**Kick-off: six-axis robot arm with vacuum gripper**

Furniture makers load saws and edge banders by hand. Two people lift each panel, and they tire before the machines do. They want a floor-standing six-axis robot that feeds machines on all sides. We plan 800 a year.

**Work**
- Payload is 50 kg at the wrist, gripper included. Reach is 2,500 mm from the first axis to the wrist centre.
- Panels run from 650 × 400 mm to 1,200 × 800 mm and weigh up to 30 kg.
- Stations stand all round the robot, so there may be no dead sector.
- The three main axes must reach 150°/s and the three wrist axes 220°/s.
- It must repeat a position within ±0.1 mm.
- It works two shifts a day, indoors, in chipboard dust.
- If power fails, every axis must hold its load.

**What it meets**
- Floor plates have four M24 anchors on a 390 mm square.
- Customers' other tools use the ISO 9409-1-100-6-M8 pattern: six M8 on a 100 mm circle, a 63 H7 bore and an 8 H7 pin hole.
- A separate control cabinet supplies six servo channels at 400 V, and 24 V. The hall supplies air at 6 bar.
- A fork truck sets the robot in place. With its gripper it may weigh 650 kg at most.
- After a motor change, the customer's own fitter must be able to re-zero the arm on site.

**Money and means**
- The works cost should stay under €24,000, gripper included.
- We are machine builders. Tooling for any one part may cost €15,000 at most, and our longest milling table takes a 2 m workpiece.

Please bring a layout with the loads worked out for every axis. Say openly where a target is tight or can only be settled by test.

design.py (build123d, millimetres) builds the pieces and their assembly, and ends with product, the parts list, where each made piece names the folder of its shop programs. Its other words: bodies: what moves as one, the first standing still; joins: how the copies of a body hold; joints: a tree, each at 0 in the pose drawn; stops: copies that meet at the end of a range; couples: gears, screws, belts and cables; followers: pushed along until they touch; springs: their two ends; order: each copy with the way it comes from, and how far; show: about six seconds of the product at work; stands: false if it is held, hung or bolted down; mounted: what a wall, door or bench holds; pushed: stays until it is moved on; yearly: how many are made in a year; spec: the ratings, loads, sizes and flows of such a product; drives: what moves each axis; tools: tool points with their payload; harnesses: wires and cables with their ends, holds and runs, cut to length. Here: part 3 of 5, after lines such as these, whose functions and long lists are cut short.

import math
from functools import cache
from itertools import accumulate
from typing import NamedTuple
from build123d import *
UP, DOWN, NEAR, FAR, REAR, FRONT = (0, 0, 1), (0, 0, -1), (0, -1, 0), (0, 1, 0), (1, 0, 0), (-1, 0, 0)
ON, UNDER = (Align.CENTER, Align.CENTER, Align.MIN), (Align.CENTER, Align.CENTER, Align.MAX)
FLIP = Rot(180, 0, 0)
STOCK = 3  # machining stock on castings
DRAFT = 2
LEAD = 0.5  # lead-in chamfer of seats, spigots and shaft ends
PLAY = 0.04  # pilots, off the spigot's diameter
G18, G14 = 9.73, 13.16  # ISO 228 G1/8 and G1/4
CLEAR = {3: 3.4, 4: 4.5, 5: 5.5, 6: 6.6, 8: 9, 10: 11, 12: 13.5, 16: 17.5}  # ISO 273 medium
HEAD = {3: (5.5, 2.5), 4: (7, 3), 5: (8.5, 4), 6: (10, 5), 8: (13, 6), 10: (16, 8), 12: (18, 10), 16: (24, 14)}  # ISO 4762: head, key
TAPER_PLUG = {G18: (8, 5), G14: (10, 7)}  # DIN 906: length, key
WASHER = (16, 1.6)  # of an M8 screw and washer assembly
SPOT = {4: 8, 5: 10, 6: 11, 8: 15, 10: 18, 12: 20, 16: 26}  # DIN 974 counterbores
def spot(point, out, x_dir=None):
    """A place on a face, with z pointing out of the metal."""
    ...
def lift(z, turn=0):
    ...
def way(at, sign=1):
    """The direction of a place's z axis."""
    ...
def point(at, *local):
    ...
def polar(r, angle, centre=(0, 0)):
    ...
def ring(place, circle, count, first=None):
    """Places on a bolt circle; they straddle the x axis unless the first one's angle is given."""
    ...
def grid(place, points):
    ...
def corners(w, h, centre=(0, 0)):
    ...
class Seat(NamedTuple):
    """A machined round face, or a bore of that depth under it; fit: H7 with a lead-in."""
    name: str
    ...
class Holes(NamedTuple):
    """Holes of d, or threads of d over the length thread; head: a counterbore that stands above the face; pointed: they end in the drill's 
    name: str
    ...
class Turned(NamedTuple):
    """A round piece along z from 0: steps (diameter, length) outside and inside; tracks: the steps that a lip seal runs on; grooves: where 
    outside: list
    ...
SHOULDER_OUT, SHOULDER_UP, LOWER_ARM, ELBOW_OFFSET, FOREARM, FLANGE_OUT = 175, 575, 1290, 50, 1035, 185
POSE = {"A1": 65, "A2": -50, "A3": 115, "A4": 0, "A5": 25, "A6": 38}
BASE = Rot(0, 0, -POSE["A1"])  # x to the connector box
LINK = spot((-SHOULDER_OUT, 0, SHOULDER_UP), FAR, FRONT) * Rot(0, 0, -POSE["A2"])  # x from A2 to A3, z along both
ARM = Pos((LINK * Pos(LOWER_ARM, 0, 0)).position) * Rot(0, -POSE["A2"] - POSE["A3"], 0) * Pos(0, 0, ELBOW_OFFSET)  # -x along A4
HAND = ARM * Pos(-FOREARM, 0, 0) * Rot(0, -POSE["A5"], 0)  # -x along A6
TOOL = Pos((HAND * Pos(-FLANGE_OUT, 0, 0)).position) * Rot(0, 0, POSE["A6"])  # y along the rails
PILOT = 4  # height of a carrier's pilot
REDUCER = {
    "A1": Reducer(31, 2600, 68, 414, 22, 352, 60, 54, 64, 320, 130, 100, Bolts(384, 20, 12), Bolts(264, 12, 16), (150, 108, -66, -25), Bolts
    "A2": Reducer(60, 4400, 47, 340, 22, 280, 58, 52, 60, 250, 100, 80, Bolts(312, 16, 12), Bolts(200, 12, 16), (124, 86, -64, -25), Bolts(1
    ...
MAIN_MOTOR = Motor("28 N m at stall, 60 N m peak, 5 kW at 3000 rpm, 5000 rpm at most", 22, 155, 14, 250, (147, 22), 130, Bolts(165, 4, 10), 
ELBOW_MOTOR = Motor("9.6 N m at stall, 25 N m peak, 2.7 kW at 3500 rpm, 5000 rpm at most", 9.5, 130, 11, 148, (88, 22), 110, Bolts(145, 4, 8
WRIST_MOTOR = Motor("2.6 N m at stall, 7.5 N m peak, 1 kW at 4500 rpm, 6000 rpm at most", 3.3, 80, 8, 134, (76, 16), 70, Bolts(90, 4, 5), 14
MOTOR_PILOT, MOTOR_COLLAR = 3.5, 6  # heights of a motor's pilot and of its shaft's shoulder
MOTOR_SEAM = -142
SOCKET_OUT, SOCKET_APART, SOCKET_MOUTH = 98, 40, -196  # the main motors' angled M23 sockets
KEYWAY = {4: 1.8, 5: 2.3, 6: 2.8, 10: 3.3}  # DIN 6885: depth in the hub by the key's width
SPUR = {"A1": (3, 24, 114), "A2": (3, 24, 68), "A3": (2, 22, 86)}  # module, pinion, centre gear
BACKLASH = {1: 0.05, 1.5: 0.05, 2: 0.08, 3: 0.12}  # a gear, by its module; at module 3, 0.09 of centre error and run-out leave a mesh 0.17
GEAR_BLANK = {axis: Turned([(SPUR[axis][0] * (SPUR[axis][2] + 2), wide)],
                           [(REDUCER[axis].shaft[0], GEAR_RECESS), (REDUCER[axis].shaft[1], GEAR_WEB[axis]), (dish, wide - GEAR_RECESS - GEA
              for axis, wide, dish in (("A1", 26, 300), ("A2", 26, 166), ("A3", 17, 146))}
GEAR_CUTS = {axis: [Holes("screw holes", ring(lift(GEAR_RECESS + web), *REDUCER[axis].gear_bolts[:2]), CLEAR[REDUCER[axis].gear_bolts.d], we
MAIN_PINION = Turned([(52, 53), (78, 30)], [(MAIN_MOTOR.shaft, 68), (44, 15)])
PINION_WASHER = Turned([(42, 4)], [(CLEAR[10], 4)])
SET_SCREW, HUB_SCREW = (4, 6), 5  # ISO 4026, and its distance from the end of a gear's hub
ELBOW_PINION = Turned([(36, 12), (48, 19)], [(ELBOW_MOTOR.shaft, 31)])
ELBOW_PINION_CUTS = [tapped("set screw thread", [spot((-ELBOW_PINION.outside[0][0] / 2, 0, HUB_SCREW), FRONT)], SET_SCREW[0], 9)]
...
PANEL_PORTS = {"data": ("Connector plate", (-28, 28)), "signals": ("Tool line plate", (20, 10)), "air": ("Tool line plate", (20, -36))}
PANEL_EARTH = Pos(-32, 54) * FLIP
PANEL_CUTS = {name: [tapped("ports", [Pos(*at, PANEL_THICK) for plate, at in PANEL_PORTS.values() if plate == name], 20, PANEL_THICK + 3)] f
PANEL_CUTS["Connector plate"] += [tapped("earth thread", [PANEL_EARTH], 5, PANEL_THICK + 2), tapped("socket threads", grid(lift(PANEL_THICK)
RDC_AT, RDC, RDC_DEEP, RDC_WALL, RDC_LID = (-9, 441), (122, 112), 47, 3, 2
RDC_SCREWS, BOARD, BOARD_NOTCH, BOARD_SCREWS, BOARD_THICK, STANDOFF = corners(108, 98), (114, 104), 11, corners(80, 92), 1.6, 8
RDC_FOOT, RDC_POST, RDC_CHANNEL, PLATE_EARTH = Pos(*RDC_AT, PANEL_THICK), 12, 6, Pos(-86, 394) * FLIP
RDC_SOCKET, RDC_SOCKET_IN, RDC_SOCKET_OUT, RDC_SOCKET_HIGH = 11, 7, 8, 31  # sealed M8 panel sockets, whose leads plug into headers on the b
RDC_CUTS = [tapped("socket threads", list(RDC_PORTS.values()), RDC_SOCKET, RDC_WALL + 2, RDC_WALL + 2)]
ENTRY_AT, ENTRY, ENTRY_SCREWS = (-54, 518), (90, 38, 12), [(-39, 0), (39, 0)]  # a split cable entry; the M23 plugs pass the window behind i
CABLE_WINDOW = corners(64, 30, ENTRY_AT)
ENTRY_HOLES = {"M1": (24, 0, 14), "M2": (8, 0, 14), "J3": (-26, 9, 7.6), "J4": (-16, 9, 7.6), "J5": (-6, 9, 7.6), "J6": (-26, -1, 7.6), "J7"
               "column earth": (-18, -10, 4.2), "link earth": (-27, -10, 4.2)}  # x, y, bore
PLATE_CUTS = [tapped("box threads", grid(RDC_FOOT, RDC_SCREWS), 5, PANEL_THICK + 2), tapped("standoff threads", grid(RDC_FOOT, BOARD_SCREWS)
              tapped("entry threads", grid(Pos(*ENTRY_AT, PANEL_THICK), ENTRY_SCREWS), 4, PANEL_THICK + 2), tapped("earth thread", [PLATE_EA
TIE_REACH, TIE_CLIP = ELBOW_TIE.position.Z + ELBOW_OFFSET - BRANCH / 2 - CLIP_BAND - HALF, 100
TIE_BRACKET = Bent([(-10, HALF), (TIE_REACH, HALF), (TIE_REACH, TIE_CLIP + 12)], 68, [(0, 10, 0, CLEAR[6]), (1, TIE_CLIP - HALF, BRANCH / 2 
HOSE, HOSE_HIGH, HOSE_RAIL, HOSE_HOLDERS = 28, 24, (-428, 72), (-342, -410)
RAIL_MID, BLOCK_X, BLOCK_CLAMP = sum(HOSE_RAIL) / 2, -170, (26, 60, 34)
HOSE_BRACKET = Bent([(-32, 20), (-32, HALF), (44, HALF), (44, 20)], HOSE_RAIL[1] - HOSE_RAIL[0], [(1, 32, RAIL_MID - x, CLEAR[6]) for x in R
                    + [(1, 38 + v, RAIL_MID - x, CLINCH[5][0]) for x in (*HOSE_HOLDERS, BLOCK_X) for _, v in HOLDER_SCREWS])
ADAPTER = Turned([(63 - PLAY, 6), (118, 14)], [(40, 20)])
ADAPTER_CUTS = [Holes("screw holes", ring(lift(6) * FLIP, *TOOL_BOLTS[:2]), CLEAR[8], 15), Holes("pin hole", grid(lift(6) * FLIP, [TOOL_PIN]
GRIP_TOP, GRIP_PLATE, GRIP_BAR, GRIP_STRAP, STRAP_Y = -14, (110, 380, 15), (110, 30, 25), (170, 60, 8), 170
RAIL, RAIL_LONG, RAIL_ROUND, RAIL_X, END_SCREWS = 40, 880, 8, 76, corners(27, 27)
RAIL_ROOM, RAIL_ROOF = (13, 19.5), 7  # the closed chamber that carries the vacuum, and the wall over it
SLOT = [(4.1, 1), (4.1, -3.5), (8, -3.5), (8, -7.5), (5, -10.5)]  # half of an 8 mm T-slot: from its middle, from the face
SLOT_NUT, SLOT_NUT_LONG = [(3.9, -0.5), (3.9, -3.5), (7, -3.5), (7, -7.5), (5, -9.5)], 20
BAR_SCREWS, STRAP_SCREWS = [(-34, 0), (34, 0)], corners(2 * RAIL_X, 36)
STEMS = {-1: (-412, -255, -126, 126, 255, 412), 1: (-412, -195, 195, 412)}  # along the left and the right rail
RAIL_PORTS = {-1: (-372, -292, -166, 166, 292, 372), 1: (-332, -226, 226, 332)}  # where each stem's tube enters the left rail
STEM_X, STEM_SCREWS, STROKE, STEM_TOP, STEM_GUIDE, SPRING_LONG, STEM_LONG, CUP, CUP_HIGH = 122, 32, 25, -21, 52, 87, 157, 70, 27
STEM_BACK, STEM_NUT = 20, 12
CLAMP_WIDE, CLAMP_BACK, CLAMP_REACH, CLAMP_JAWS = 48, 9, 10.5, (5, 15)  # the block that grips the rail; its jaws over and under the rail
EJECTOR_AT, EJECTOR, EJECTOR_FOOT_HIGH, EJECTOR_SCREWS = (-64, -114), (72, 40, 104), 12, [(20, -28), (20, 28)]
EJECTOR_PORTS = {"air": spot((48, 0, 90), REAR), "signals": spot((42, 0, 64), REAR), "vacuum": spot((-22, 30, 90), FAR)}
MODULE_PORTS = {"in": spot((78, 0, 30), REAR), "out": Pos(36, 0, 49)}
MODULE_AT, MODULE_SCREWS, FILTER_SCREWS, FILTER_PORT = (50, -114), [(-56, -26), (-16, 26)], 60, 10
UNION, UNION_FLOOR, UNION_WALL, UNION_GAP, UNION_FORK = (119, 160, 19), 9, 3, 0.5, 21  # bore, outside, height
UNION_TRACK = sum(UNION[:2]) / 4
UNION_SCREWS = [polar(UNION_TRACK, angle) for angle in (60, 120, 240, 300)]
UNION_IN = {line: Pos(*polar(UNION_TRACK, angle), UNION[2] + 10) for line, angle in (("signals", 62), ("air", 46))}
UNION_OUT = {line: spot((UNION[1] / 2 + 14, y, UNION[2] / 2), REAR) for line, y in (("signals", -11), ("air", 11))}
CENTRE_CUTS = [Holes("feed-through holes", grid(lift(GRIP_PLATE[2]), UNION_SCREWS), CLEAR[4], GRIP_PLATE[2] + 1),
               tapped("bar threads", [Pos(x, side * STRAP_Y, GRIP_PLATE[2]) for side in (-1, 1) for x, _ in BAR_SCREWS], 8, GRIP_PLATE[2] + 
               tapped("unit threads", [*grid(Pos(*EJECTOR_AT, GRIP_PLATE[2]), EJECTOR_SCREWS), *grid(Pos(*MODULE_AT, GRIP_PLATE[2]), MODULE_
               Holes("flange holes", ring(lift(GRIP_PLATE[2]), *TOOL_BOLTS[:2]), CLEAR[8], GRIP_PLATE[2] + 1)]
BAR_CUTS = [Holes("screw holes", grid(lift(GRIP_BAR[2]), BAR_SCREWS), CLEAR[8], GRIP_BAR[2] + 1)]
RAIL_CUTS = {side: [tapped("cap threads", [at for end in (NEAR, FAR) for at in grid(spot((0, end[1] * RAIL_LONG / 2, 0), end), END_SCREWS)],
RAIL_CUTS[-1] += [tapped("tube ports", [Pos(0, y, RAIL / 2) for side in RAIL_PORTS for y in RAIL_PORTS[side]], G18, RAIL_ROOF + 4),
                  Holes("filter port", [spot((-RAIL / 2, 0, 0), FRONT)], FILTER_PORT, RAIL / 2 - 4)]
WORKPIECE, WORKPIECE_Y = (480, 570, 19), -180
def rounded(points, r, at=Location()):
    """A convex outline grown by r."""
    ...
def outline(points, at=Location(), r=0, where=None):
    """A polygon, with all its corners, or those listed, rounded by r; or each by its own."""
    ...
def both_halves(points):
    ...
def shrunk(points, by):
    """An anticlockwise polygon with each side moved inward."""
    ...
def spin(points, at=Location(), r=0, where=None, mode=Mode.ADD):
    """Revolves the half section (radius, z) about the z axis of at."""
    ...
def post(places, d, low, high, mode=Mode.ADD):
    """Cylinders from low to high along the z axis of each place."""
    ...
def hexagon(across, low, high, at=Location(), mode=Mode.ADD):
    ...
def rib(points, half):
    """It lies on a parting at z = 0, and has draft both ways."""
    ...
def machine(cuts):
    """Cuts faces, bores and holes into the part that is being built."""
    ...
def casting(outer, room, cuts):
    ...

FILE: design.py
@cache
def swivel_outer():
    with BuildPart() as body:
        spin([(0, SWIVEL_Y - STOCK), (SWIVEL_R, SWIVEL_Y - STOCK), (SWIVEL_R, 40), (54, SWIVEL_BACK + STOCK), (0, SWIVEL_BACK + STOCK)], spot((0, 0, 0), FAR), 30, (2,))
        spin([(0, 30), (50, 30), (52, 76), (SNOUT_R, 104), (SNOUT_R, -A6_X + STOCK), (0, -A6_X + STOCK)], spot((0, 0, 0), FRONT), 30, (2, 3))
        # ear and horn of the A5 and A6 gauges
        rib([(SWIVEL_R - 6, -16), (A5_GAUGE.position.X + 9, -14), (A5_GAUGE.position.X + 9, -2), (SWIVEL_R - 6, -2)], 10)
        x, y, _ = point(A6_GAUGE, 0, 0, GAUGE_TIP)
        rib([(x - 10, y), (A6_X + 4, y), (A6_X + 4, SNOUT_R - 8), (-76, SNOUT_R - 12), (A6_X + 12, y + 11.5), (x - 10, y + 11.5)], 10)
    return body.part


@cache
def swivel_room():
    with BuildPart() as room:
        spin([(0, SWIVEL_Y - STOCK), (54.5, SWIVEL_Y - STOCK), (54.5, -38), (65, -34), (65, 26), (48, 41), (30, 41), (30, SWIVEL_BACK + STOCK), (0, SWIVEL_BACK + STOCK)], spot((0, 0, 0), FAR), 6, (3, 4))
        post(spot((0, 0, 0), FRONT), 58, 30, 80, Mode.SUBTRACT)
        spin([(0, 20), (18, 20), (18, 50), (24, 50), (24, 72), (42, 78), (43, 104), (43, -A6_X + STOCK), (0, -A6_X + STOCK)], spot((0, 0, 0), FRONT))
    return room.part


def make_tilting_body():
    return casting(swivel_outer(), swivel_room(), SWIVEL_CUTS + SWIVEL_HOLES)


def bevel_carrier_outer():
    with BuildPart() as carrier:
        extrude(rounded([(x, -z) for x, z in CARRIER_OUTLINE], 7.5, CARRIER_TOP * lift(STOCK) * FLIP), CARRIER_FLANGE + 2 * STOCK, taper=DRAFT)
        body = outline(corners(APEX["A5"] - APEX["A6"] + 40, 42), FLOOR_FACE * FLIP * Pos(APEX_MID, 0), 20)
        extrude(body, -CHEEK_FLOOR - BEVEL["large"][2] + STOCK, taper=1.5)
    return carrier.part


def make_bevel_carrier():
    with BuildPart() as carrier:
        add(bevel_carrier_outer())
        machine(CARRIER_CUTS)
    return carrier.part


# ---- Turned pieces ----
def flank(steps, sign, through=True, tracks=()):
    """The (radius, z) corners of an outside (sign 1) or a bore (-1), with a lead-in on every edge that stands out."""
    points, z = [], 0
    for k, (d, long) in enumerate(steps):
        before = k == 0 or sign * (d - steps[k - 1][0]) > 3 * LEAD
        after = through if k == len(steps) - 1 else sign * (d - steps[k + 1][0]) > 3 * LEAD
        rise, run = (RAMP[round(d)] + (d - round(d)) / 2, round(RAMP[round(d)] / math.tan(math.radians(RAMP_ANGLE)), 1)) if k in tracks else (LEAD, LEAD)
        points += [(d / 2 - sign * rise, z), (d / 2, z + run)] if before else [(d / 2, z)]
        z += long
        points += [(d / 2, z - run), (d / 2 - sign * rise, z)] if after else [(d / 2, z)]
    return points


def turned(shape, cuts=(), keys=None):
    deep = sum(long for _, long in shape.inside)
    through = abs(deep - shape.length) < 1e-6
    bore = flank(shape.inside, -1, through) + ([] if through else [(0, deep), (0, shape.length)])
    with BuildPart() as part:
        spin(flank(shape.outside, 1, tracks=shape.tracks) + bore[::-1], Rot(0, 0, 180))
        for z in shape.grooves:
            spin(corners(2, CIRCLIP_GROOVE[1], (CIRCLIP_GROOVE[0] / 2 + 1, z + CIRCLIP_GROOVE[1] / 2)), mode=Mode.SUBTRACT)
        machine(cuts)
        for z in keys[1] if keys else ():
            with BuildSketch(Plane(spot((round(shape.outside[0][0]) / 2 - KEYSEAT[keys[0]], 0, z), REAR))):
                SlotOverall(KEY_LONG, keys[0])
            extrude(amount=keys[0], mode=Mode.SUBTRACT)
    return part.part


def keyway(bore, wide, low, high, mode=Mode.SUBTRACT, less=0):
    with Locations((0, 0, low)):
        Box(bore / 2 + KEYWAY[wide] - less, wide, high - low, align=(Align.MIN, Align.CENTER, Align.MIN), mode=mode)


def half_tooth(module, teeth, r):
    """Half the angle, in degrees, that a 20 degree involute tooth takes at radius r."""
    pitch, angle = module * teeth / 2, math.radians(20)
    there = math.acos(min(pitch * math.cos(angle) / r, 1))
    return math.degrees((math.pi * module / 2 - BACKLASH[module]) / (2 * pitch) + math.tan(angle) - angle - math.tan(there) + there)


def spur_gear(blank, module, teeth, cuts=(), key=0):
    pitch = module * teeth / 2
    root, tip = pitch - 1.25 * module, pitch + module + 0.6
    start = max(root, pitch * math.cos(math.radians(20)))
    side = [[polar(r, sign * (180 / teeth - half_tooth(module, teeth, r))) for r in (root, start, (2 * start + tip) / 3, tip)] for sign in (1, -1)]
    with BuildSketch() as gap:
        with BuildLine():
            for points in side:
                ThreePointArc(*points[1:])
                if start > root:
                    Line(*points[:2])
            Line(side[0][0], side[1][0])
            Line(side[0][3], side[1][3])
        make_face()
    with BuildPart() as gear:
        add(turned(blank, cuts))
        with BuildSketch(Plane.XY.offset(blank.length)):
            with PolarLocations(0, teeth, 180 / teeth):
                add(gap.sketch)
        extrude(amount=-blank.outside[-1][1], mode=Mode.SUBTRACT)
        if key:
            keyway(blank.inside[0][0], key, 0, blank.length)
    return gear.part

def make_centre_gear(axis):
    return spur_gear(GEAR_BLANK[axis], SPUR[axis][0], SPUR[axis][2], GEAR_CUTS[axis])


def make_main_pinion():
    return spur_gear(MAIN_PINION, *SPUR["A1"][:2], key=MAIN_MOTOR.key[0])


def make_elbow_pinion():
    return spur_gear(ELBOW_PINION, *SPUR["A3"][:2], ELBOW_PINION_CUTS, ELBOW_MOTOR.key[0])


def make_pinion_washer():
    return turned(PINION_WASHER)


def make_stop_pin():
    return turned(STOP_PIN)


def make_notched(shape):
    with BuildPart() as pin:
        add(turned(shape))
        extrude(outline([(0, -NOTCH), (2 * NOTCH, NOTCH), (-2 * NOTCH, NOTCH)], spot((0, 0, shape.length), REAR, FAR)), shape.outside[-1][0], both=True, mode=Mode.SUBTRACT)
    return pin.part


def make_sleeve(axis):
    return turned(SLEEVE[axis])


def make_drive_tube():
    return turned(DRIVE_TUBE, keys=KEYS["Drive tube"])


def make_drive_shaft():
    return turned(DRIVE_SHAFT, keys=KEYS["Drive shaft"])


def make_a5_cross_shaft():
    return turned(A5_CROSS_SHAFT, keys=KEYS["A5 cross shaft"])


def make_a6_cross_shaft():
    return turned(A6_CROSS_SHAFT, keys=KEYS["A6 cross shaft"])


def make_axis_shaft():
    return turned(AXIS_SHAFT, keys=KEYS["Axis shaft"])


def make_a6_input_shaft():
    return turned(A6_INPUT_SHAFT, keys=KEYS["A6 input shaft"])


def make_bearing_plate():
    return turned(BEARING_PLATE, BEARING_PLATE_CUTS + BEARING_PLATE_HOLES)


def make_wrist_cap():
    return turned(WRIST_CAP, CAP_CUTS)


def make_tool_flange():
    return turned(TOOL_FLANGE, FLANGE_CUTS + FLANGE_HOLES)


def make_gripper_adapter():
    return turned(ADAPTER, ADAPTER_CUTS)


# ---- Plates, bent sheet and profiles ----
class Flat(NamedTuple):
    """A plate: its corners and their radius, round holes (x, y, d), windows, and what is drilled or milled afterwards."""
    thick: float
    corners: list
    r: float
    holes: list = []
    windows: list = []
    cuts: list = []


def pierced(points, d):
    return [(*p[:2], d) for p in points]


WINDOW_R = 5
RDC_CORNER = [(RDC[0] / 2 - RDC_WALL - x, RDC[1] / 2 - RDC_WALL - y) for x, y in ((1, 16), (16, 1))]  # the gasket's window runs past each post
FLAT = {
    "Connector plate": Flat(PANEL_THICK, corners(*PANEL), 4, pierced(PANEL_SCREWS, CLEAR[5]), [corners(*X30_CUTOUT, X30_AT)], PANEL_CUTS["Connector plate"]),
    "Tool line plate": Flat(PANEL_THICK, corners(*PANEL), 4, pierced(PANEL_SCREWS, CLEAR[5]), cuts=PANEL_CUTS["Tool line plate"]),
    "Plate gasket": Flat(GASKET, corners(*PANEL), 4, pierced(PANEL_SCREWS, CLEAR[5]), [corners(*PANEL_WINDOW)]),
    "Column gasket": Flat(GASKET, shrunk(PLATE_OUTLINE, -PLATE_CORNER), PLATE_CORNER - 2, pierced(PLATE_OUTLINE, CLEAR[6]), [shrunk(PLATE_OUTLINE, 5)]),
    "Converter gasket": Flat(GASKET, corners(*RDC), 7, pierced(RDC_SCREWS, CLEAR[5]), [[(i * x, j * y) for i, j in corners(2, 2) for x, y in RDC_CORNER[::round(i * j)]]]),
    "Column plate": Flat(PANEL_THICK, shrunk(PLATE_OUTLINE, -PLATE_CORNER), PLATE_CORNER - 2, pierced(PLATE_OUTLINE, CLEAR[6]), [CABLE_WINDOW], PLATE_CUTS),
    "Converter lid": Flat(RDC_LID, corners(*RDC), 7, pierced(RDC_SCREWS, CLEAR[5])),
    "Motor plate": Flat(MOTOR_PLATE, [(-y, z) for y, z in NOSE], NOSE_ROUNDS, pierced(NOSE_SCREWS, CLEAR[8]) + MOTOR_HOLES, cuts=MOTOR_PLATE_CUTS),
    "Carrier gasket": Flat(PAPER, shrunk(CARRIER_OUTLINE, -7.5), 7.5, pierced(CARRIER_SCREWS + CARRIER_PINS, CLEAR[6]),
                           [[polar(CARRIER_WAY[axis] / 2 + 2, first + 36 * k, (APEX[axis], 0)) for axis, first in (("A5", -90), ("A6", 90)) for k in range(6)]]),
    "Bearing retainer": Flat(RETAINER[2], [], RETAINER[0] / 2, [*pierced([point(at) for at in BEARING_PLATE_HOLES[-1].at], CLEAR[RETAINER_BOLTS.d]), (0, 0, RETAINER[1])]),
    "Stop dog": Flat(DOG_THICK, both_halves(DOG_SIDE), 2, cuts=[Holes("pivot hole", [lift(DOG_THICK)], round(STOP_PIN.outside[0][0]) + 0.5, DOG_THICK + 1)]),
    "Centre plate": Flat(GRIP_PLATE[2], corners(*GRIP_PLATE[:2]), 4, cuts=CENTRE_CUTS),
    "Strap": Flat(GRIP_STRAP[2], corners(*GRIP_STRAP[:2]), 4, pierced(BAR_SCREWS, CLEAR[8]) + pierced(STRAP_SCREWS, CLEAR[6])),
    "End cap": Flat(SHEET, corners(RAIL, RAIL), RAIL_ROUND, pierced(END_SCREWS, CLEAR[4])),
    "End gasket": Flat(GASKET, corners(RAIL, RAIL), RAIL_ROUND, pierced(END_SCREWS, CLEAR[4])),
    **{f"{axis} arm cover": Flat(SHEET, [], hub.cover / 2, pierced([point(Pos(-hub.x, 0) * at) for at in COVER_SCREWS[axis]], CLEAR[6])) for axis, hub in HUB.items()},
}


def plate(flat):
    with BuildPart() as part:
        with BuildSketch():
            add(outline(flat.corners, r=flat.r)) if flat.corners else Circle(flat.r)
            for x, y, d in flat.holes:
                with Locations((x, y)):
                    Circle(d / 2, mode=Mode.SUBTRACT)
            for window in flat.windows:
                add(outline(window, r=WINDOW_R), mode=Mode.SUBTRACT)
        extrude(amount=flat.thick)
        machine(flat.cuts)
    return part.part


def make_connector_plate():
    return plate(FLAT["Connector plate"])


def make_tool_line_plate():
    return plate(FLAT["Tool line plate"])


def make_column_plate():
    return plate(FLAT["Column plate"])


def make_converter_lid():
    return plate(FLAT["Converter lid"])


def make_motor_plate():
    return plate(FLAT["Motor plate"])


def make_bearing_retainer():
    return plate(FLAT["Bearing retainer"])


def make_stop_dog():
    return plate(FLAT["Stop dog"])


def make_centre_plate():
    return plate(FLAT["Centre plate"])


def make_strap():
    return plate(FLAT["Strap"])


def make_end_cap():
    return plate(FLAT["End cap"])


def make_gasket(name):
    return plate(FLAT[name])


def make_arm_cover(axis):
    return plate(FLAT[f"{axis} arm cover"])


def bent(sheet):
    def on_leg(leg, along, y):
        a, b = (Vector(x, y, z) for x, z in sheet.line[leg:leg + 2])
        run = (b - a).normalized()
        return Plane(a + run * along, x_dir=run, z_dir=run.cross(Vector(FAR))).location

    with BuildPart() as part:
        with BuildSketch(Plane.XZ):
            with BuildLine() as edge:
                for side in (HALF, -HALF):
                    line = shrunk([tuple(Vector(sheet.line[0]) * 2 - Vector(sheet.line[1]))[:2], *sheet.line, tuple(Vector(sheet.line[-1]) * 2 - Vector(sheet.line[-2]))[:2]], side)[1:-1]
                    FilletPolyline(*line, radius=BEND_R + HALF - side * bend_sense(sheet))
                for end in (sheet.line[0], sheet.line[-1]):
                    Line(*edge.vertices().sort_by_distance(end)[:2])
            make_face()
        extrude(amount=sheet.wide / 2, both=True)
        if sheet.r:
            fillet([edge for edge in part.edges() if abs(edge.length - SHEET) < 1e-6], sheet.r)
        for leg, along, y, d in sheet.holes:
            post(on_leg(leg, along, y), d, -SHEET, SHEET, Mode.SUBTRACT)
        for leg, along, y, w, h in sheet.windows:
            extrude(outline(corners(w, h), on_leg(leg, along, y), WINDOW_R), SHEET, both=True, mode=Mode.SUBTRACT)
    return part.part


def bend_sense(sheet):
    (x0, z0), (x1, z1), (x2, z2) = sheet.line[:3]
    return math.copysign(1, (x1 - x0) * (z2 - z1) - (z1 - z0) * (x2 - x1))


def make_box_wall():
    return bent(BOX_WALL)


def make_box_cover():
    return bent(BOX_COVER)


def make_tie_bracket():
    return bent(TIE_BRACKET)


def make_hose_bracket():
    return bent(HOSE_BRACKET)


def make_fork_slot():
    """A piece of rectangular tube along x, with its bolted side on z = 0; the screws go in through the holes of the outer side."""
    wide, high, wall, long = FORK_SLOT
    across, places = spot((0, 0, wide / 2), REAR, FAR), grid(Location(), FORK_SCREWS)
    with BuildPart() as slot:
        extrude(outline(corners(high, wide), across, 1.5 * wall), long / 2, both=True)
        extrude(outline(corners(high - 2 * wall, wide - 2 * wall), across, wall), long, both=True, mode=Mode.SUBTRACT)
        post(places, CLEAR[16], 0, wall, Mode.SUBTRACT)
        post(places, SPOT[16], wide - wall, wide, Mode.SUBTRACT)
    return slot.part


def converter_section():
    with BuildSketch() as section:
        RectangleRounded(*RDC, 7)
        with BuildSketch(mode=Mode.SUBTRACT) as room:
            Rectangle(RDC[0] - 2 * RDC_WALL, RDC[1] - 2 * RDC_WALL)
            with Locations(*RDC_SCREWS):
                Rectangle(RDC_POST, RDC_POST, mode=Mode.SUBTRACT)
            fillet(room.vertices(), 2)
        with Locations(*RDC_SCREWS):
            Circle(RDC_CHANNEL / 2, mode=Mode.SUBTRACT)
    return section.sketch


def make_converter_box():
    with BuildPart() as box:
        extrude(converter_section(), RDC_DEEP)
        machine(RDC_CUTS)
    return box.part


def rail_section():
    with BuildSketch() as section:
        RectangleRounded(RAIL, RAIL, RAIL_ROUND)
        for turn in (90, 180, 270):
            add(outline(both_halves(SLOT), Rot(0, 0, turn) * Pos(0, RAIL / 2)), mode=Mode.SUBTRACT)
        fillet([corner for corner in section.vertices() if min(abs(corner.X), abs(corner.Y)) < RAIL / 4], 0.5)
        with Locations((0, (RAIL - RAIL_ROOM[1]) / 2 - RAIL_ROOF)):
            RectangleRounded(*RAIL_ROOM, 1, mode=Mode.SUBTRACT)
    return section.sketch


def make_rail(side):
    with BuildPart() as rail:
        extrude(Plane.XZ * rail_section(), RAIL_LONG / 2, both=True)
        machine(RAIL_CUTS[side])
    return rail.part


def make_spacer_bar():
    with BuildPart() as bar:
        Box(*GRIP_BAR, align=ON)
        machine(BAR_CUTS)
    return bar.part


def make_converter_board():
    with BuildPart() as board:
        with BuildSketch() as shape:
            Rectangle(*BOARD)
            with Locations(*corners(*BOARD)):
                Rectangle(2 * BOARD_NOTCH, 2 * BOARD_NOTCH, mode=Mode.SUBTRACT)
            fillet(shape.vertices(), 1)
            with Locations(*BOARD_SCREWS):
                Circle(1.6, mode=Mode.SUBTRACT)
        extrude(amount=BOARD_THICK)
    return board.part


# ---- Bought units, to their outside sizes ----
def main_bearing_seats(r):
    """Width of a reducer's two main bearings, and where each begins."""
    wide = round(r.carrier / 18)
    return wide, (3 - r.depth, r.nose - wide - 3)


def make_reducer_case(r):
    inner, body = r.carrier / 2 + 0.3, (r.body - PLAY) / 2
    with BuildPart() as case:
        spin([(inner, -r.depth), (body - 1, -r.depth), (body, 1 - r.depth), (body, 0), (r.flange / 2, 0), (r.flange / 2, r.thick - 1), (r.flange / 2 - 1, r.thick),
              (body, r.thick), (body, r.nose - 1), (body - 1, r.nose), (inner, r.nose)])
        if r is REDUCER["A1"]:  # the flange has a lobe at one screw
            post(Pos(*polar(r.flange / 2 - 8, 135)), 28, 4, r.thick)
        post(ring(Location(), *r.case_bolts[:2]), CLEAR[r.case_bolts.d], 0, r.thick, Mode.SUBTRACT)
        if r.shaft[2] > -r.depth:  # driven through the carrier: a cover closes the back
            spin([(r.shaft[1] / 2, -r.depth - 2), (inner + 2, -r.depth - 2), (inner + 2, 0.5 - r.depth), (r.shaft[1] / 2, 0.5 - r.depth)])
    return case.part


def make_reducer_carrier(r):
    wide, seats = main_bearing_seats(r)
    shaft, _, low, high = r.shaft
    with BuildPart() as carrier:
        post(Location(), r.carrier, 1 - r.depth, r.out)
        post(Location(), r.pilot - PLAY, r.out, r.out + PILOT)
        chamfer(carrier.edges().sort_by(Axis.Z)[-1], LEAD)
        for z in seats:
            spin(corners(1.4 * wide, wide + 0.1, (r.carrier / 2, z + wide / 2)), mode=Mode.SUBTRACT)
        if r.bore:
            post(Location(), r.bore, -r.depth, r.out + PILOT, Mode.SUBTRACT)
        if r.drain:
            post(Pos(*polar(r.drain[0], -r.drain[1])), 8, -r.depth, r.out, Mode.SUBTRACT)
        if r.dowel:
            machine([Seat("dowel hole", Pos(*polar(r.dowel[0], -r.dowel[1]), r.out), DOWEL[0] + 0.5, DOWEL_OUT + 2, fit=True)])
        post(Location(), shaft + 0.1, low - 1, high + 0.3, Mode.SUBTRACT)
        post(Location(), shaft + 6.1, input_collar(r) - 0.05, input_collar(r) + 5.05, Mode.SUBTRACT)
        post(ring(lift(r.out), *r.carrier_bolts[:2]), r.carrier_bolts.d, -2 * r.carrier_bolts.d, 0, Mode.SUBTRACT)
    return carrier.part


def input_collar(r):
    return 6 - r.depth


def make_main_bearing(r):
    wide = main_bearing_seats(r)[0]
    inner, outer = r.carrier / 2 - 0.7 * wide + 0.05, r.carrier / 2 + 0.3
    with BuildPart() as bearing:
        spin([(inner, 0), (outer, 0), (outer, wide), (inner, wide)])
    return bearing.part


def make_reducer_input(r):
    shaft, bore, low, high = r.shaft
    with BuildPart() as hub:
        post(Location(), shaft - PLAY * bool(r.gear_bolts), low, high)
        post(Location(), shaft + 6, input_collar(r), input_collar(r) + 5)
        if r.gear_bolts:
            post(ring(lift(low), *r.gear_bolts[:2]), r.gear_bolts.d, 0, 2 * r.gear_bolts.d, Mode.SUBTRACT)
        elif bore > SHAFT:
            start = high - PULLEY_WIDE if high > 0 else low
            keyway(shaft, 6, start + 1, start + PULLEY_WIDE - 1, Mode.ADD, 0.3)
        else:
            keyway(bore, 4, low, high)
            post(SET_SCREW_AT["A6 reducer input"], SET_SCREW[0], -SET_SCREW[1] - 1, 1, Mode.SUBTRACT)
        post(Location(), bore, low, high, Mode.SUBTRACT)
    return hub.part


def make_o_ring(bore):
    with BuildPart() as seal:
        with BuildSketch(Plane.XZ):
            with Locations(((bore + cord(bore)) / 2, 0)):
                Circle(cord(bore) / 2)
        revolve(axis=Axis.Z)
    return seal.part


def rotor_steps(m):
    """Inside a motor, from the rear: resolver, brake disc, magnets; diameter, from, to."""
    return [(round(m.square * d), round(m.length * a), round(m.length * b)) for d, a, b in ((0.3, -0.95, -0.88), (0.6, -0.8, -0.75), (0.56, -0.62, -0.16))]


def motor_sockets(m):
    """The mouths of a motor's power and resolver sockets."""
    if m is MAIN_MOTOR:
        return [Pos(SOCKET_OUT, side * SOCKET_APART / 2, SOCKET_MOUTH) for side in (-1, 1)]
    if m is ELBOW_MOTOR:
        return [spot((-m.square / 2 - 2, y, 30 - m.length), FRONT) for y in (-28, -4)]
    return [spot((x, -18, -m.length - 6), DOWN) for x in (-12, 12)]


def make_motor_case(m):
    cap, cap_long = m.cap
    with BuildPart() as case:
        extrude(outline(corners(m.square - 3, m.square - 3), lift(-m.thick), m.square / 6), m.thick + cap_long - m.length)
        post(ring(Location(), m.bolts.circle + 2 * m.bolts.d, 4), 4 * m.bolts.d, -m.length, -m.thick, Mode.SUBTRACT)
        extrude(outline(corners(m.square, m.square), r=m.square / 8), -m.thick)
        spin([(0, -m.length), (cap / 2, -m.length), (cap / 2, cap_long - m.length), (0, cap_long - m.length)], r=4, where=(1,))
        if m is MAIN_MOTOR:  # seam of the brake's housing; lugs and screws of the end cap
            extrude(outline(corners(m.square, m.square), lift(MOTOR_SEAM)) - outline(corners(m.square - 5, m.square - 5), lift(MOTOR_SEAM), m.square / 6), 1.5, mode=Mode.SUBTRACT)
            lugs = grid(lift(cap_long - m.length) * FLIP, corners(m.square - 17, m.square / 2 - 10))
            post(lugs, 13, 0, cap_long - 10)
            add([at * lift(cap_long - 10) * make_screw(4, 10) for at in lugs])
        post(Location(), m.pilot - PLAY, 0, MOTOR_PILOT)
        post(ring(Location(), *m.bolts[:2]), CLEAR[m.bolts.d], -m.thick, 0, Mode.SUBTRACT)
        for at in motor_sockets(m):
            if m is MAIN_MOTOR:
                spin([(0, -36), (13, -36), (13, 0), (0, 0)], at, 6, (1,))
                extrude(outline(corners(28, 28), at * spot((-26, 0, -18), REAR), 4), 22, taper=8)
            else:
                extrude(outline(corners(18, 18), at, 1), -8)
        post(Location(), m.shaft + 8.1, 0.04 * m.length - m.length - 0.3, MOTOR_PILOT, Mode.SUBTRACT)
        for d, low, high in rotor_steps(m):
            post(Location(), d + 1, low - 0.1, high + 0.1, Mode.SUBTRACT)
    return case.part


def make_motor_rotor(m):
    with BuildPart() as rotor:
        post(Location(), m.shaft + 8, 0.04 * m.length - m.length, MOTOR_COLLAR)
        post(Location(), m.shaft, 0, m.reach)
        chamfer(rotor.edges().sort_by(Axis.Z)[-1], LEAD)
        for d, low, high in rotor_steps(m):
            post(Location(), d, low, high)
        keyway(m.shaft, *m.key, Mode.ADD, 0.3)
        if m is MAIN_MOTOR:
            post(lift(m.reach), 10, -24, 0, Mode.SUBTRACT)
    return rotor.part


def make_bearing_ring(size, inner):
    """Where the outer ring floats, the row of balls that holds it is drawn as one bead"""
    bore, outer, wide = BEARING[size]
    split_at = bore + 0.32 * (outer - bore)
    with BuildPart() as race:
        post(Location(), split_at if inner else outer, 0, wide)
        post(Location(), bore if inner else split_at + 0.6, 0, wide, Mode.SUBTRACT)
        if size in BALL:
            with Locations(lift(wide / 2)):
                Torus((bore + outer) / 4, BALL[size] / 2 + (0 if inner else 0.05), mode=Mode.ADD if inner else Mode.SUBTRACT)
    return race.part


def make_lip_seal(bore, outside, wide):
    """Its back lies on z = 0, and its lip faces the oil."""
    shaft, outer, wall = bore / 2, outside / 2 + 0.15, (outside - bore) / 8  # its rubber rim is oversize
    with BuildPart() as seal:
        spin([(shaft + 0.4 * wall, 0), (outer, 0), (outer, wide), (outer - wall, wide), (outer - wall, wall), (shaft + 1.4 * wall, wall), (shaft + 1.2 * wall, wide - 1), (shaft - 0.2, wide - 2.5)])
    return seal.part


def make_circlip():
    with BuildPart() as clip:
        with BuildSketch():
            with Locations((-0.4, 0)):
                Circle(CIRCLIP_GROOVE[0] / 2 + 1.4)
            with Locations((7.2, -2.2), (7.2, 2.2)):
                Circle(1.8)
                Circle(0.85, mode=Mode.SUBTRACT)
            Circle(CIRCLIP_GROOVE[0] / 2, mode=Mode.SUBTRACT)
            Rectangle(12, 1, align=(Align.MIN, Align.CENTER), mode=Mode.SUBTRACT)
        extrude(amount=CIRCLIP)
    return clip.part


def make_wrist_gear(name):
    teeth, bore, key = SPUR_GEARS[name]
    blank = Turned([(bore + 14, GEAR_HUB), (WRIST_MODULE * (teeth + 2), GEAR_FACE)], [(bore, GEAR_HUB + GEAR_FACE)])
    return spur_gear(blank, WRIST_MODULE, teeth, [Holes("set screw thread", [SET_SCREW_AT[name] * lift(1)], SET_SCREW[0], SET_SCREW[1] + 2)], key)


def tip_radius(teeth):
    return teeth * BELT_PITCH / (2 * math.pi) - BELT_LAND


def pulley_outline(teeth, first=0):
    root, tip, high = BELT_TOOTH
    with BuildSketch() as sketch:
        Circle(tip_radius(teeth))
        with PolarLocations(tip_radius(teeth), teeth, first):
            Polygon((0.2, root / 2 + 0.2), (-high - 0.1, tip / 2 + 0.1), (-high - 0.1, -tip / 2 - 0.1), (0.2, -root / 2 - 0.2), align=None, mode=Mode.SUBTRACT)
    return sketch.sketch


def make_pulley(teeth, bore, key, flanged, first=0):
    r = tip_radius(teeth)
    with BuildPart() as pulley:
        extrude(pulley_outline(teeth, first), PULLEY_WIDE)
        if flanged:
            post([lift(0), lift(PULLEY_WIDE - 1)], 2 * r + 5, 0, 1)
        post(Location(), bore, 0, PULLEY_WIDE, Mode.SUBTRACT)
        post(set_screw_at(bore, PULLEY_WIDE / 2), SET_SCREW[0], -SET_SCREW[1] - 1, r, Mode.SUBTRACT)
        keyway(bore, key, 0, PULLEY_WIDE)
    return pulley.part


def make_belt(axis):
    path, teeth, (root, tip, high) = BELT_PATH[axis], BELT[axis][2], BELT_TOOTH

    def along(s, inward):
        s = (s + first_tooth(axis)) % (teeth * BELT_PITCH)
        for wrap in path:
            if s < wrap.arc + wrap.span or wrap is path[-1]:
                angle = wrap.on + math.degrees(min(s, wrap.arc) / wrap.r)
                return polar(max(s - wrap.arc, 0), angle + 90, polar(wrap.r - inward, angle, wrap.centre))
            s -= wrap.arc + wrap.span

    tooth = ((-root / 2, 0), (-tip / 2, high), (tip / 2, high), (root / 2, 0))
    with BuildPart() as belt:
        with BuildSketch():
            with BuildLine():
                arcs = [CenterArc(wrap.centre, wrap.r + BELT_BACK, wrap.on, (wrap.off - wrap.on) % 360) for wrap in path]
                for k, arc in enumerate(arcs):
                    Line(arcs[k - 1] @ 1, arc @ 0)
            make_face()
        extrude(amount=BELT_WIDE)
        extrude(outline([along(k * BELT_PITCH + u, BELT_LAND + h) for k in range(teeth) for u, h in tooth]), BELT_WIDE, mode=Mode.SUBTRACT)
    return belt.part


def make_mitre_gear(size, bore, key, first=0):
    """The apex of the pitch cone is the origin, and the hub points to +z."""
    teeth, front, back = *BEVEL[size][:2], BEVEL[size][2] - SHIM
    cone = BEVEL_MODULE * teeth / math.sqrt(2)
    small = 1 - BEVEL_FACE / cone
    root, tip = (((cone + h) / math.sqrt(2), (cone - h) / math.sqrt(2)) for h in (-1.25 * BEVEL_MODULE, BEVEL_MODULE))
    heights = [BEVEL_MODULE * h for h in (-1.2, -0.5, 0.3, 1.15)]
    side = [((cone + h) / (cone - h), 180 / teeth - half_tooth(BEVEL_MODULE, teeth * math.sqrt(2), cone + h) * math.sqrt(2)) for h in heights]
    with BuildPart() as gap:
        loft([outline([polar(z * slope, sign * angle) for sign in (1, -1) for slope, angle in side[::sign]], lift(z)) for z in (front - 3, root[1] + 2)])
    with BuildPart() as gear:
        seat, hub, heel = bore / 2, bore / 2 + 6, (root[0] - 1, root[1] + 1)
        spin([(seat, front), (root[0] * small - 2, front), (root[0] * small - 0.4, root[1] * small + 0.4), (tip[0] * small, tip[1] * small), tip, heel,
              (hub, heel[1]), (hub, back - 1), (seat + 1.7, back - 1), (seat + 1.7, back), (seat, back)], Rot(0, 0, first))
        with PolarLocations(0, teeth, first + 180 / teeth):
            add(gap.part, mode=Mode.SUBTRACT)
        keyway(bore, key, 0, back)
        post(set_screw_at(bore, back - HUB_SCREW), SET_SCREW[0], -SET_SCREW[1] - 1, 1, Mode.SUBTRACT)
    return gear.part


def make_tensioner_pin(axis):
    foot, r, collar = TENSIONER_FOOT[axis], ROLLER_BORE / 2, ROLLER_BORE / 2 + 1.5
    with BuildPart() as pin:
        post(Location(), 12, 0, foot)
        spin([(0, 0), (collar, 0), (collar, 1), (r, 1), (r, ROLLER_WIDE + 1), (collar, ROLLER_WIDE + 1), (collar, ROLLER_WIDE + 2), (0, ROLLER_WIDE + 2)], Pos(ECCENTRIC, 0, foot))
        post(Location(), CLEAR[6], 0, foot + TENSIONER_GRIP, Mode.SUBTRACT)
        post(lift(foot), SPOT[6], TENSIONER_GRIP, ROLLER_WIDE + 2, Mode.SUBTRACT)
        hexagon(4, TENSIONER_GRIP, ROLLER_WIDE + 2, Pos(10, 0, foot), Mode.SUBTRACT)
    return pin.part


def make_tensioner_roller():
    with BuildPart() as roller:
        extrude(lift(1.1) * pulley_outline(IDLER_TEETH), ROLLER_WIDE - 0.2)
        post(Location(), ROLLER_BORE + 0.1, 0, ROLLER_WIDE + 2, Mode.SUBTRACT)
    return roller.part


def make_set_screw():
    d, long = SET_SCREW
    with BuildPart() as screw:
        spin([(0, -long), (d / 2 - 0.5, -long), (d / 2, 0.5 - long), (d / 2, 0), (0, 0)])
        hexagon(2, -2.3, 0, mode=Mode.SUBTRACT)
    return screw.part


def make_clinch_nut(d):
    hole, head, high = CLINCH[d]
    with BuildPart() as nut:
        post(Location(), head, 0, high)
        post(Location(), hole + 0.06, -CLINCH_SHANK, 0)  # its knurl bites into the sheet
        post(Location(), d, -CLINCH_SHANK, high, Mode.SUBTRACT)
    return nut.part


def make_key(wide):
    with BuildPart() as key:
        with BuildSketch():
            SlotOverall(KEY_LONG, wide)
        extrude(amount=wide)
    return key.part


def make_bush(outer, bore, long):
    with BuildPart() as bush:
        post(Location(), outer, 0, long)
        post(Location(), bore, 0, long, Mode.SUBTRACT)
    return bush.part


@cache
def make_screw(d, long, low=None):
    head, (high, key) = HEAD[d][0], low or (d, HEAD[d][1])
    with BuildPart() as screw:
        spin([(0, -long), (d / 2 - 0.5, -long), (d / 2, 0.5 - long), (d / 2, 0), (head / 2, 0), (head / 2, 0.9 * high), (head / 2 - 0.09 * high, high), (0, high)])
        hexagon(key, 0.45 * high, high, mode=Mode.SUBTRACT)
    return screw.part


def make_washer_screw(long):
    """Its washer lies on z = 0."""
    with BuildPart() as screw:
        add(lift(WASHER[1]) * make_screw(8, long))
        post(Location(), WASHER[0], 0, WASHER[1])
    return screw.part


def make_taper_plug(d):
    long, key = TAPER_PLUG[d]
    with BuildPart() as plug:
        spin([(0, -long), (d / 2 - LEAD, -long), (d / 2, LEAD - long), (d / 2, 0), (0, 0)])  # drawn parallel
        hexagon(key, -long / 2, 0, mode=Mode.SUBTRACT)
    return plug.part


def make_dowel(d, long):
    return turned(Turned([(d, long)]))

def make_diamond_pin(d, long, shank):
    """Beyond its round shank it bears only on two lands, at +y and -y, so that it sets the angle and leaves the distance to the round dowel free."""
    with BuildPart() as pin:
        add(turned(Turned([(d + PIN_PRESS, shank), (d - PIN_PLAY, long - shank)])))
        with BuildSketch(Plane.XY.offset(shank)):
            Circle(d)
            Polygon((0.42 * d, 0), (0, 0.64 * d), (-0.42 * d, 0), (0, -0.64 * d), align=None, mode=Mode.SUBTRACT)
        extrude(amount=long, mode=Mode.SUBTRACT)
    return pin.part


def make_screw_plug(d, collar, key):
    """DIN 908."""
    with BuildPart() as plug:
        spin([(0, -9), (d / 2, -9), (d / 2, 0), (collar / 2, 0), (collar / 2, 3), (collar / 2 - 1, 4), (0, 4)])
        hexagon(key, -3, 4, mode=Mode.SUBTRACT)
    return plug.part


def make_buffer(d, high, stud):
    with BuildPart() as buffer:
        spin([(0, -BUFFER_STUD), (stud / 2, -BUFFER_STUD), (stud / 2, 0), (d / 2, 0), (d / 2, high), (0, high)], r=3, where=(4,))
    return buffer.part


def make_bumper():
    return turned(Turned([(BUMPER[0] + 0.3, BUMPER[1])]))


def make_gauge_cartridge(long):
    """It is screwed in to its gap, and the thread lock on it cures there."""
    with BuildPart() as gauge:
        spin([(0, -long - GAUGE_TIP), (1.2, 2 - long - GAUGE_TIP), (1.2, -long), (GAUGE_THREAD / 2, -long), (GAUGE_THREAD / 2, 0), (0, 0)])
        hexagon(10, 0, 5)
    return gauge.part


def make_earth_stud(long):
    with BuildPart() as stud:
        post(Location(), 5, -long, 11)
        hexagon(9, 0, EARTH_COLLAR)
        hexagon(8, EARTH_COLLAR + 1.5, EARTH_COLLAR + 6)
    return stud.part


def make_p_clip(bundle):
    low = -bundle / 2 - CLIP_BAND
    with BuildPart() as clip:
        post(spot((0, 0, 0), REAR), bundle + 2 * CLIP_BAND - 0.2, -CLIP_WIDE / 2, CLIP_WIDE / 2)
        with Locations((0, 0, low)):
            Box(CLIP_WIDE, bundle / 2 + CLIP_TAB + 7, CLIP_BAND, align=(Align.CENTER, Align.MIN, Align.MIN))
        post(spot((0, 0, 0), REAR), bundle, -CLIP_WIDE, CLIP_WIDE, Mode.SUBTRACT)
        post(Pos(0, bundle / 2 + CLIP_TAB), CLEAR[6], low, 0, Mode.SUBTRACT)
    return clip.part


def make_bulkhead(collar, bore, contacts):
    """A feed-through with an M20 x 1.5 thread and a socket or push-in collar at each end."""
    with BuildPart() as port:
        post(Location(), 20, -14, 0)
        hexagon(24, 0, 5)
        post(Location(), collar, -26, 18)
        post([lift(8), lift(-26)], bore, 0, 10, Mode.SUBTRACT)
        post(Location(), bore - 2, -26, 18, Mode.ADD if contacts else Mode.SUBTRACT)
    return port.part


def make_cable_entry():
    with BuildPart() as entry:
        extrude(outline(corners(*ENTRY[:2]), r=5), ENTRY[2])
        for x, y, d in (*ENTRY_HOLES.values(), *pierced(ENTRY_SCREWS, CLEAR[4])):
            post(Pos(x, y), d, 0, ENTRY[2], Mode.SUBTRACT)
    return entry.part


def make_converter_socket(poles):
    with BuildPart() as socket:
        spin([(0, -RDC_SOCKET_IN), (RDC_SOCKET / 2, -RDC_SOCKET_IN), (RDC_SOCKET / 2, 0), (5, 0), (5, RDC_SOCKET_OUT), (0, RDC_SOCKET_OUT)])
        hexagon(13, 0, 3)
        post(Location(), 8, 1, RDC_SOCKET_OUT, Mode.SUBTRACT)
        post([Location(), *ring(Location(), 3.7, poles - 1)], 0.6, 1, 6)
    return socket.part


def make_motor_socket():
    wide, long = X30_CUTOUT
    with BuildPart() as socket:
        extrude(outline(corners(X30_SCREWS[0] + 12, X30_SCREWS[1] + 10), r=4), 4)
        extrude(outline(corners(wide + 8, long + 6), r=5), 28)
        extrude(outline(corners(wide - 2, long - 4), r=5), -14)
        extrude(outline(corners(wide, long - 2), lift(14), 3), 14, mode=Mode.SUBTRACT)
        post([Pos(x, 6 * k - 33) for k in range(12) for x in (-9, 0, 9)], 2.5, 14, 24)
        post([spot((0, 0, 16), side) for side in (NEAR, FAR)], 7, long / 2, long / 2 + 9)
        post(grid(Location(), corners(*X30_SCREWS)), CLEAR[4], 0, 4, Mode.SUBTRACT)
    return socket.part


def make_standoff():
    with BuildPart() as standoff:
        hexagon(5.5, 0, STANDOFF)
        post(Location(), 3, -5, 0)
        post(lift(STANDOFF), 3, -6, 0, Mode.SUBTRACT)
    return standoff.part


def make_hose_holder():
    axis = spot((0, 0, HOSE_HIGH), REAR)
    with BuildPart() as holder:
        extrude(outline(corners(26, 60), r=4), 5)
        extrude(outline(corners(22, 24), r=2), 12)
        spin([(0, -14), (18.5, -14), (18.5, -9), (17, -9), (17, 9), (18.5, 9), (18.5, 14), (0, 14)], axis)
        post(axis, HOSE, -15, 15, Mode.SUBTRACT)
        post(grid(Location(), HOLDER_SCREWS), CLEAR[5], 0, 5, Mode.SUBTRACT)
    return holder.part


def make_wave_washer():
    outer, bore, strip, high = WAVE_WASHER
    wave = (high - strip) / 2
    rims = [Edge.make_spline([Vector(*polar(d / 2, angle), wave + polar(wave, 3 * angle)[0]) for angle in range(0, 360, 10)], periodic=True) for d in (bore, outer)]
    with BuildPart() as washer:
        extrude(Face.make_surface_from_curves(*rims), strip, UP)
    return washer.part


def make_block_clamp():
    long, wide, high = BLOCK_CLAMP
    with BuildPart() as block:
        extrude(outline(corners(long, wide), r=3), high)
        post(spot((0, 0, high / 2), REAR), HOSE, -long, long, Mode.SUBTRACT)
        post(grid(Location(), HOLDER_SCREWS), CLEAR[5], 0, high, Mode.SUBTRACT)
    return block.part


def make_stem_holder():
    """The clamp block of a spring plunger, with its jaws round the rail on -x; the guide's top is z = 0."""
    foot, middle, (over, under) = STEM_X - RAIL_X - RAIL / 2, GRIP_TOP - RAIL / 2 - STEM_TOP, CLAMP_JAWS
    across = Plane.XZ.location
    with BuildPart() as holder:
        extrude(outline(corners(CLAMP_REACH + CLAMP_BACK, RAIL + over + under, ((CLAMP_BACK - CLAMP_REACH) / 2 - foot, middle + (over - under) / 2)), across, 3), CLAMP_WIDE / 2, both=True)
        extrude(outline(corners(RAIL, RAIL + 0.6, (-foot - RAIL / 2, middle)), across, RAIL_ROUND - 1), CLAMP_WIDE, both=True, mode=Mode.SUBTRACT)
        extrude(outline(corners(foot + STEM_BACK, CLAMP_WIDE, ((STEM_BACK - foot) / 2, 0)), r=3), -STEM_GUIDE / 2)
        with Locations(*((0, side * CLAMP_WIDE / 2, z) for side in (-1, 1) for z in (-6, -20))):
            Box(80, 4, 3, mode=Mode.SUBTRACT)
        extrude(outline(corners(42, 38, (-4, 0)), lift(-STEM_GUIDE / 2), 12), -STEM_GUIDE / 2)
        post(Location(), 12.1, -STEM_GUIDE, 0, Mode.SUBTRACT)
        post([spot((0, side * STEM_SCREWS / 2, middle), REAR) for side in (-1, 1)], CLEAR[6], -foot, STEM_BACK, Mode.SUBTRACT)
    return holder.part


def make_slot_nut():
    """The rail's face is z = 0, and the slot runs along y."""
    with BuildPart() as nut:
        extrude(outline(both_halves(SLOT_NUT), Plane.XZ.location), SLOT_NUT_LONG / 2, both=True)
        post(Location(), 6, SLOT_NUT[-1][1], 0, Mode.SUBTRACT)
    return nut.part


def union_race(grow):
    """The section of the stator's ring, which the rotor's rims overlap; brushes, seals and balls are left out"""
    half = (UNION[1] - UNION[0]) / 4 - UNION_WALL - UNION_GAP + grow
    return [(UNION_TRACK + r, z) for r, z in both_halves([(half, UNION_FLOOR + UNION_GAP - grow), (half, UNION[2] - 4 + grow), (half - 1.5, UNION[2] - 4 + grow), (half - 1.5, UNION[2])])]


def make_union_rotor():
    bore, outer, high = UNION
    with BuildPart() as rotor:
        spin(corners((outer - bore) / 2, high - 2, (UNION_TRACK, high / 2)), r=1)
        extrude(outline(corners(14, 42, (outer / 2 + 1, 0)), lift(2), 3), high - 4)
        spin(union_race(UNION_GAP), mode=Mode.SUBTRACT)
        spin(corners(5, UNION_GAP, (UNION_TRACK, UNION_FLOOR + UNION_GAP / 2)))  # the five slip rings as one
        post(list(UNION_OUT.values()), 11, -6, 0)
        post(grid(Location(), UNION_SCREWS), 12, 0, 1)
        post(grid(Location(), UNION_SCREWS), 4, 0, UNION_FLOOR - 2, Mode.SUBTRACT)
    return rotor.part


def make_union_stator():
    with BuildPart() as stator:
        spin(union_race(0))
        post(list(UNION_IN.values()), 10, -10, 0)
        for side in (-1, 1):
            extrude(outline(corners(5, 8, (side * (UNION_FORK + 5) / 2, UNION_TRACK - 1.3)), lift(UNION[2]), 1), 16)
    return stator.part


def make_stem():
    seat = -STEM_GUIDE - SPRING_LONG
    with BuildPart() as stem:
        spin([(0, 0), (6, 0), (6, -STEM_GUIDE - STROKE), (7.5, -STEM_GUIDE - STROKE), (7.5, seat), (10.5, seat), (10.5, seat - 4), (0, seat - 4)])
        hexagon(17, 0, STEM_NUT)
        hexagon(17, -STEM_LONG, seat - 4)
        post(Location(), 6, -STEM_LONG, STEM_NUT, Mode.SUBTRACT)
        post(Location(), G18, STEM_NUT - 8, STEM_NUT, Mode.SUBTRACT)
        post(lift(-STEM_LONG), G14, 0, 11, Mode.SUBTRACT)
    return stem.part


def make_stem_spring():
    wire, coils = 1.8, 8
    with BuildPart() as spring:
        with BuildLine():
            path = Helix((SPRING_LONG - wire) / coils, SPRING_LONG - wire, 9, (0, 0, wire / 2))
        with BuildSketch(Plane(path @ 0, z_dir=path % 0)):
            Circle(wire / 2)
        sweep(is_frenet=True)
    return spring.part


def make_cup():
    with BuildPart() as cup:
        spin([(3, 9), (G14 / 2, 9), (G14 / 2, 0), (8, 0), (8, -8), (28, -17), (30, -22), (CUP / 2, 1 - CUP_HIGH), (CUP / 2, -CUP_HIGH), (CUP / 2 - 3, -CUP_HIGH), (25, -22), (3, -22)])
        hexagon(17, -5, 0)
        for k in range(8):
            extrude(outline([(7, -5), (27, -15.5), (27, -18), (7, -10)], Rot(0, 0, 45 * k + 22.5) * Plane.XZ.location), 1.2, both=True)
    return cup.part


def make_push_in_fitting():
    with BuildPart() as fitting:
        spin([(2, -6), (G18 / 2, -6), (G18 / 2, 0), (6, 0), (6, 14), (4.5, 14), (4.5, 16), (6, 16), (6, 18), (3, 18), (3, 7), (2, 7)])
        hexagon(13, 0, 6)
        post(Location(), 4, 0, 7, Mode.SUBTRACT)
    return fitting.part


def make_ejector():
    wide, deep, high = EJECTOR
    with BuildPart() as ejector:
        extrude(outline(corners(wide, deep), lift(EJECTOR_FOOT_HIGH), 2), high - EJECTOR_FOOT_HIGH)
        extrude(outline(corners(20, deep, (EJECTOR_SCREWS[0][0], 0))), EJECTOR_FOOT_HIGH)
        extrude(outline(corners(20, 68, (EJECTOR_SCREWS[0][0], 0)), r=4), 5)
        extrude(outline(corners(wide - 12, 16), spot((0, -deep / 2, high - 34), NEAR), 2), -1.5, mode=Mode.SUBTRACT)
        post(grid(spot((0, -deep / 2, 0), NEAR), [(-10, high - 18), (16, high - 18), (-12, 52), (8, 32)]), 7, 0, 2)
        post(list(EJECTOR_PORTS.values()), 14, -12, 0)
        post(grid(Location(), EJECTOR_SCREWS), CLEAR[5], 0, 5, Mode.SUBTRACT)
    return ejector.part


def make_signal_module():
    with BuildPart() as module:
        extrude(outline(corners(124, 36, (-4, 0)), r=3), 18)
        extrude(outline(corners(56, 64, (-36, 0)), r=4), 5)
        extrude(outline(corners(140, 40, (2, 0)), lift(18), 3), 25)
        with Locations((0, -20, 32), (0, 20, 32)):
            Box(150, 2, 3, mode=Mode.SUBTRACT)
        post(grid(Location(), MODULE_SCREWS), CLEAR[5], 0, 5, Mode.SUBTRACT)
        post(list(MODULE_PORTS.values()), 12, -8, 0)
    return module.part


def make_vacuum_filter():
    """Its foot lies on x = 0, and it stands out to -x."""
    with BuildPart() as bowl:
        extrude(outline(corners(28, FILTER_SCREWS + 16), spot((0, 0, 0), FRONT), 4), 6)
        extrude(outline(corners(44, 44, (-24, 0)), lift(-20), 10), 76)
        post(Pos(-24, 0), 14, 56, 66)
        post(grid(spot((0, 0, 0), FRONT), [(0, -FILTER_SCREWS / 2), (0, FILTER_SCREWS / 2)]), CLEAR[6], 0, 6, Mode.SUBTRACT)
        post(spot((0, 0, 0), FRONT), FILTER_PORT - 0.1, (RAIL_ROOM[0] - RAIL) / 2, 0)
        post(spot((0, 0, 0), FRONT), 7, -RAIL / 2, 26, Mode.SUBTRACT)
        post(Pos(-24, 0), 8, -2, 66, Mode.SUBTRACT)
    return bowl.part


def make_panel():
    with BuildPart() as panel:
        Box(*WORKPIECE, align=UNDER)
    return panel.part


# ---- Assembly: each step places its copies on the body that carries them ----
PLACES, BODIES, JOINS = {}, {"base": []}, []
SEAT_AT = {axis: HOLDER[axis] * SEAT[axis] for axis in SEAT}
LINKS = ["base", "column", "lower arm", "elbow", "forearm", "tilting body", "flange"]
BOX_AT, ROOF_AT, WALL_AT = BASE * Pos(NECK_X, 0, BOX_MID), BASE * Pos(NECK_X, 0, BOX_TOP), BASE * NECK_FACE * lift(SHEET)
PANEL_TOP = {name: BASE * at * lift(PANEL_THICK) for name, at in PANEL_AT.items()}
PORT_TOP = {name: PANEL_TOP[plate] * Pos(*at) for name, (plate, at) in PANEL_PORTS.items()}
X30, PLATE_STUD = PANEL_TOP["Connector plate"] * Pos(*X30_AT), BASE * PANEL_AT["Connector plate"] * PANEL_EARTH
COLUMN_PLATE_AT = PLATE_FACE * lift(GASKET)
CONVERTER_AT, ENTRY_FOOT = COLUMN_PLATE_AT * RDC_FOOT, COLUMN_PLATE_AT * Pos(*ENTRY_AT, PANEL_THICK)
TIE_FOOT = ARM * ELBOW_TIE
ELBOW_CLIP = TIE_FOOT * spot((TIE_REACH + HALF + CLIP_BAND + BRANCH / 2, 0, TIE_CLIP), REAR, DOWN)
ROTOR_AT, STATOR_AT = TOOL * lift(GRIP_TOP), TOOL * lift(GRIP_TOP, -POSE["A6"])
GEARS_AT, WRIST_AT = ARM * PLATE_SEAT, ARM * Pos(-FOREARM, 0, 0)
FLANGE_AT, BEARING_PLATE_AT = TOOL * lift(TOOL_FLANGE.length) * FLIP, ARM * spot((WRIST_X + PLATE_RIM[1], 0, 0), FRONT)
CAP_AT = HAND * CAP_FACE * lift(WRIST_CAP.outside[-1][1] - WRIST_CAP.length)
BRACKET_AT = ARM * Pos(RAIL_MID, RAIL_Y, RAIL_Z) * Rot(0, 0, 90)
HOSE_CLAMPS = [*(ARM * Pos(x, RAIL_Y + 6, RAIL_Z + SHEET) for x in HOSE_HOLDERS), CAP_AT * CAP_TOP * Rot(0, 0, HOSE_TURN)]
BLOCK_AT = HOSE_CLAMPS[0] * Pos(BLOCK_X - HOSE_HOLDERS[0], 0)
RAIL_AT = {side: TOOL * Pos(side * RAIL_X, 0, GRIP_TOP - RAIL / 2) for side in STEMS}
STEM_AT = [TOOL * Pos(side * STEM_X, y, STEM_TOP) * Rot(0, 0, 90 - 90 * side) for side in STEMS for y in STEMS[side]]
PORT_AT = [RAIL_AT[-1] * Pos(0, y, RAIL / 2) for side in RAIL_PORTS for y in RAIL_PORTS[side]]
EJECTOR_FOOT, MODULE_FOOT, FILTER_FOOT = TOOL * Pos(*EJECTOR_AT, GRIP_TOP), TOOL * Pos(*MODULE_AT, GRIP_TOP), RAIL_AT[-1] * Pos(-RAIL / 2, 0, 0)
# Each reducer: the body of its case, the body of its carrier, the face that the carrier bolts to, and where its input stands
MOUNT = {"A1": ("column", "base", BASE * BASE_FACE, SEAT_AT["A1"] * lift(0, MOTOR_ANGLE["A1"])),
         "A2": ("column", "lower arm", LINK * spot((0, 0, HUB["A2"].face), DOWN), SEAT_AT["A2"] * lift(0, MOTOR_ANGLE["A2"])),
         "A3": ("elbow", "lower arm", LINK * spot((LOWER_ARM, 0, HUB["A3"].face), DOWN), SEAT_AT["A3"] * lift(0, MOTOR_ANGLE["A3"])),
         "A4": ("elbow", "forearm", ARM * FOREARM_AT * FLIP, SEAT_AT["A4"]),
         "A5": ("tilting body", "forearm", ARM * A5_FACE, WRIST_AT * SEAT["A5"]),
         "A6": ("tilting body", "flange", FLANGE_AT * FLIP, HAND * spot((A6_X, 0, 0), FRONT, FAR) * lift(0, -POSE["A5"]))}
MOTOR_AT = {axis: HOLDER[axis] * at * lift(0, MOTOR_TURN[axis]) for axis, at in MOTOR_SEAT.items()} | {axis: GEARS_AT * WRIST_MOTOR_AT[axis] for axis in ("A4", "A5", "A6")}
MOTOR = {"A1": ("Main", MAIN_MOTOR, 1), "A2": ("Main", MAIN_MOTOR, 2), "A3": ("Elbow", ELBOW_MOTOR, 1),
         "A4": ("Wrist", WRIST_MOTOR, 1), "A5": ("Wrist", WRIST_MOTOR, 2), "A6": ("Wrist", WRIST_MOTOR, 3)}  # kind, sizes, copy
O_RINGS = {**{axis: r.body for axis, r in REDUCER.items()}, **{f"{kind} motor": m.pilot for kind, m, _ in MOTOR.values()}, "Bearing plate": PLATE_SPIGOT[0], "Wrist cap": CAP_BORE, "Drain": DRAIN_RING}


def place(name, body, at):
    known = PLACES.setdefault(name, [])
    new = at if isinstance(at, list) else [at]
    names = [f"{name}-{len(known) + k + 1}" for k in range(len(new))]
    known += new
    BODIES.setdefault(body, []).extend(names)
    return names


def last(name):
    return f"{name}-{len(PLACES[name])}"


def put(name, body, at, travel, side=1, press=None):
    """A step: the copies come along their own z axis, from its plus or minus side, or from the direction given."""
    names = place(name, body, at)
    JOINS.extend([copy, last(press), "press"] for copy in names if press)
    return {"put": names, "from": side if isinstance(side, tuple) else way(PLACES[name][-1], side), "travel": travel}


def unit(first, *more):
    """The parts of one bought unit go in together."""
    return first | {"put": first["put"] + [copy for part in more for copy in place(*part)]}


def group(name, steps, source, travel):
    return [{"group": name, "steps": steps}, {"put": [f"@{name}"], "from": source, "travel": travel}]


def screws(d, long, body, at, sunk=0):
    """At the reducers grade 12.9 in iron and steel and 10.9 in aluminium, elsewhere 8.8; all have a locking and sealing patch."""
    return put(f"Screw M{d}x{long}", body, at, long + sunk + 1)


def on(frame, places):
    return [frame * at for at in places]
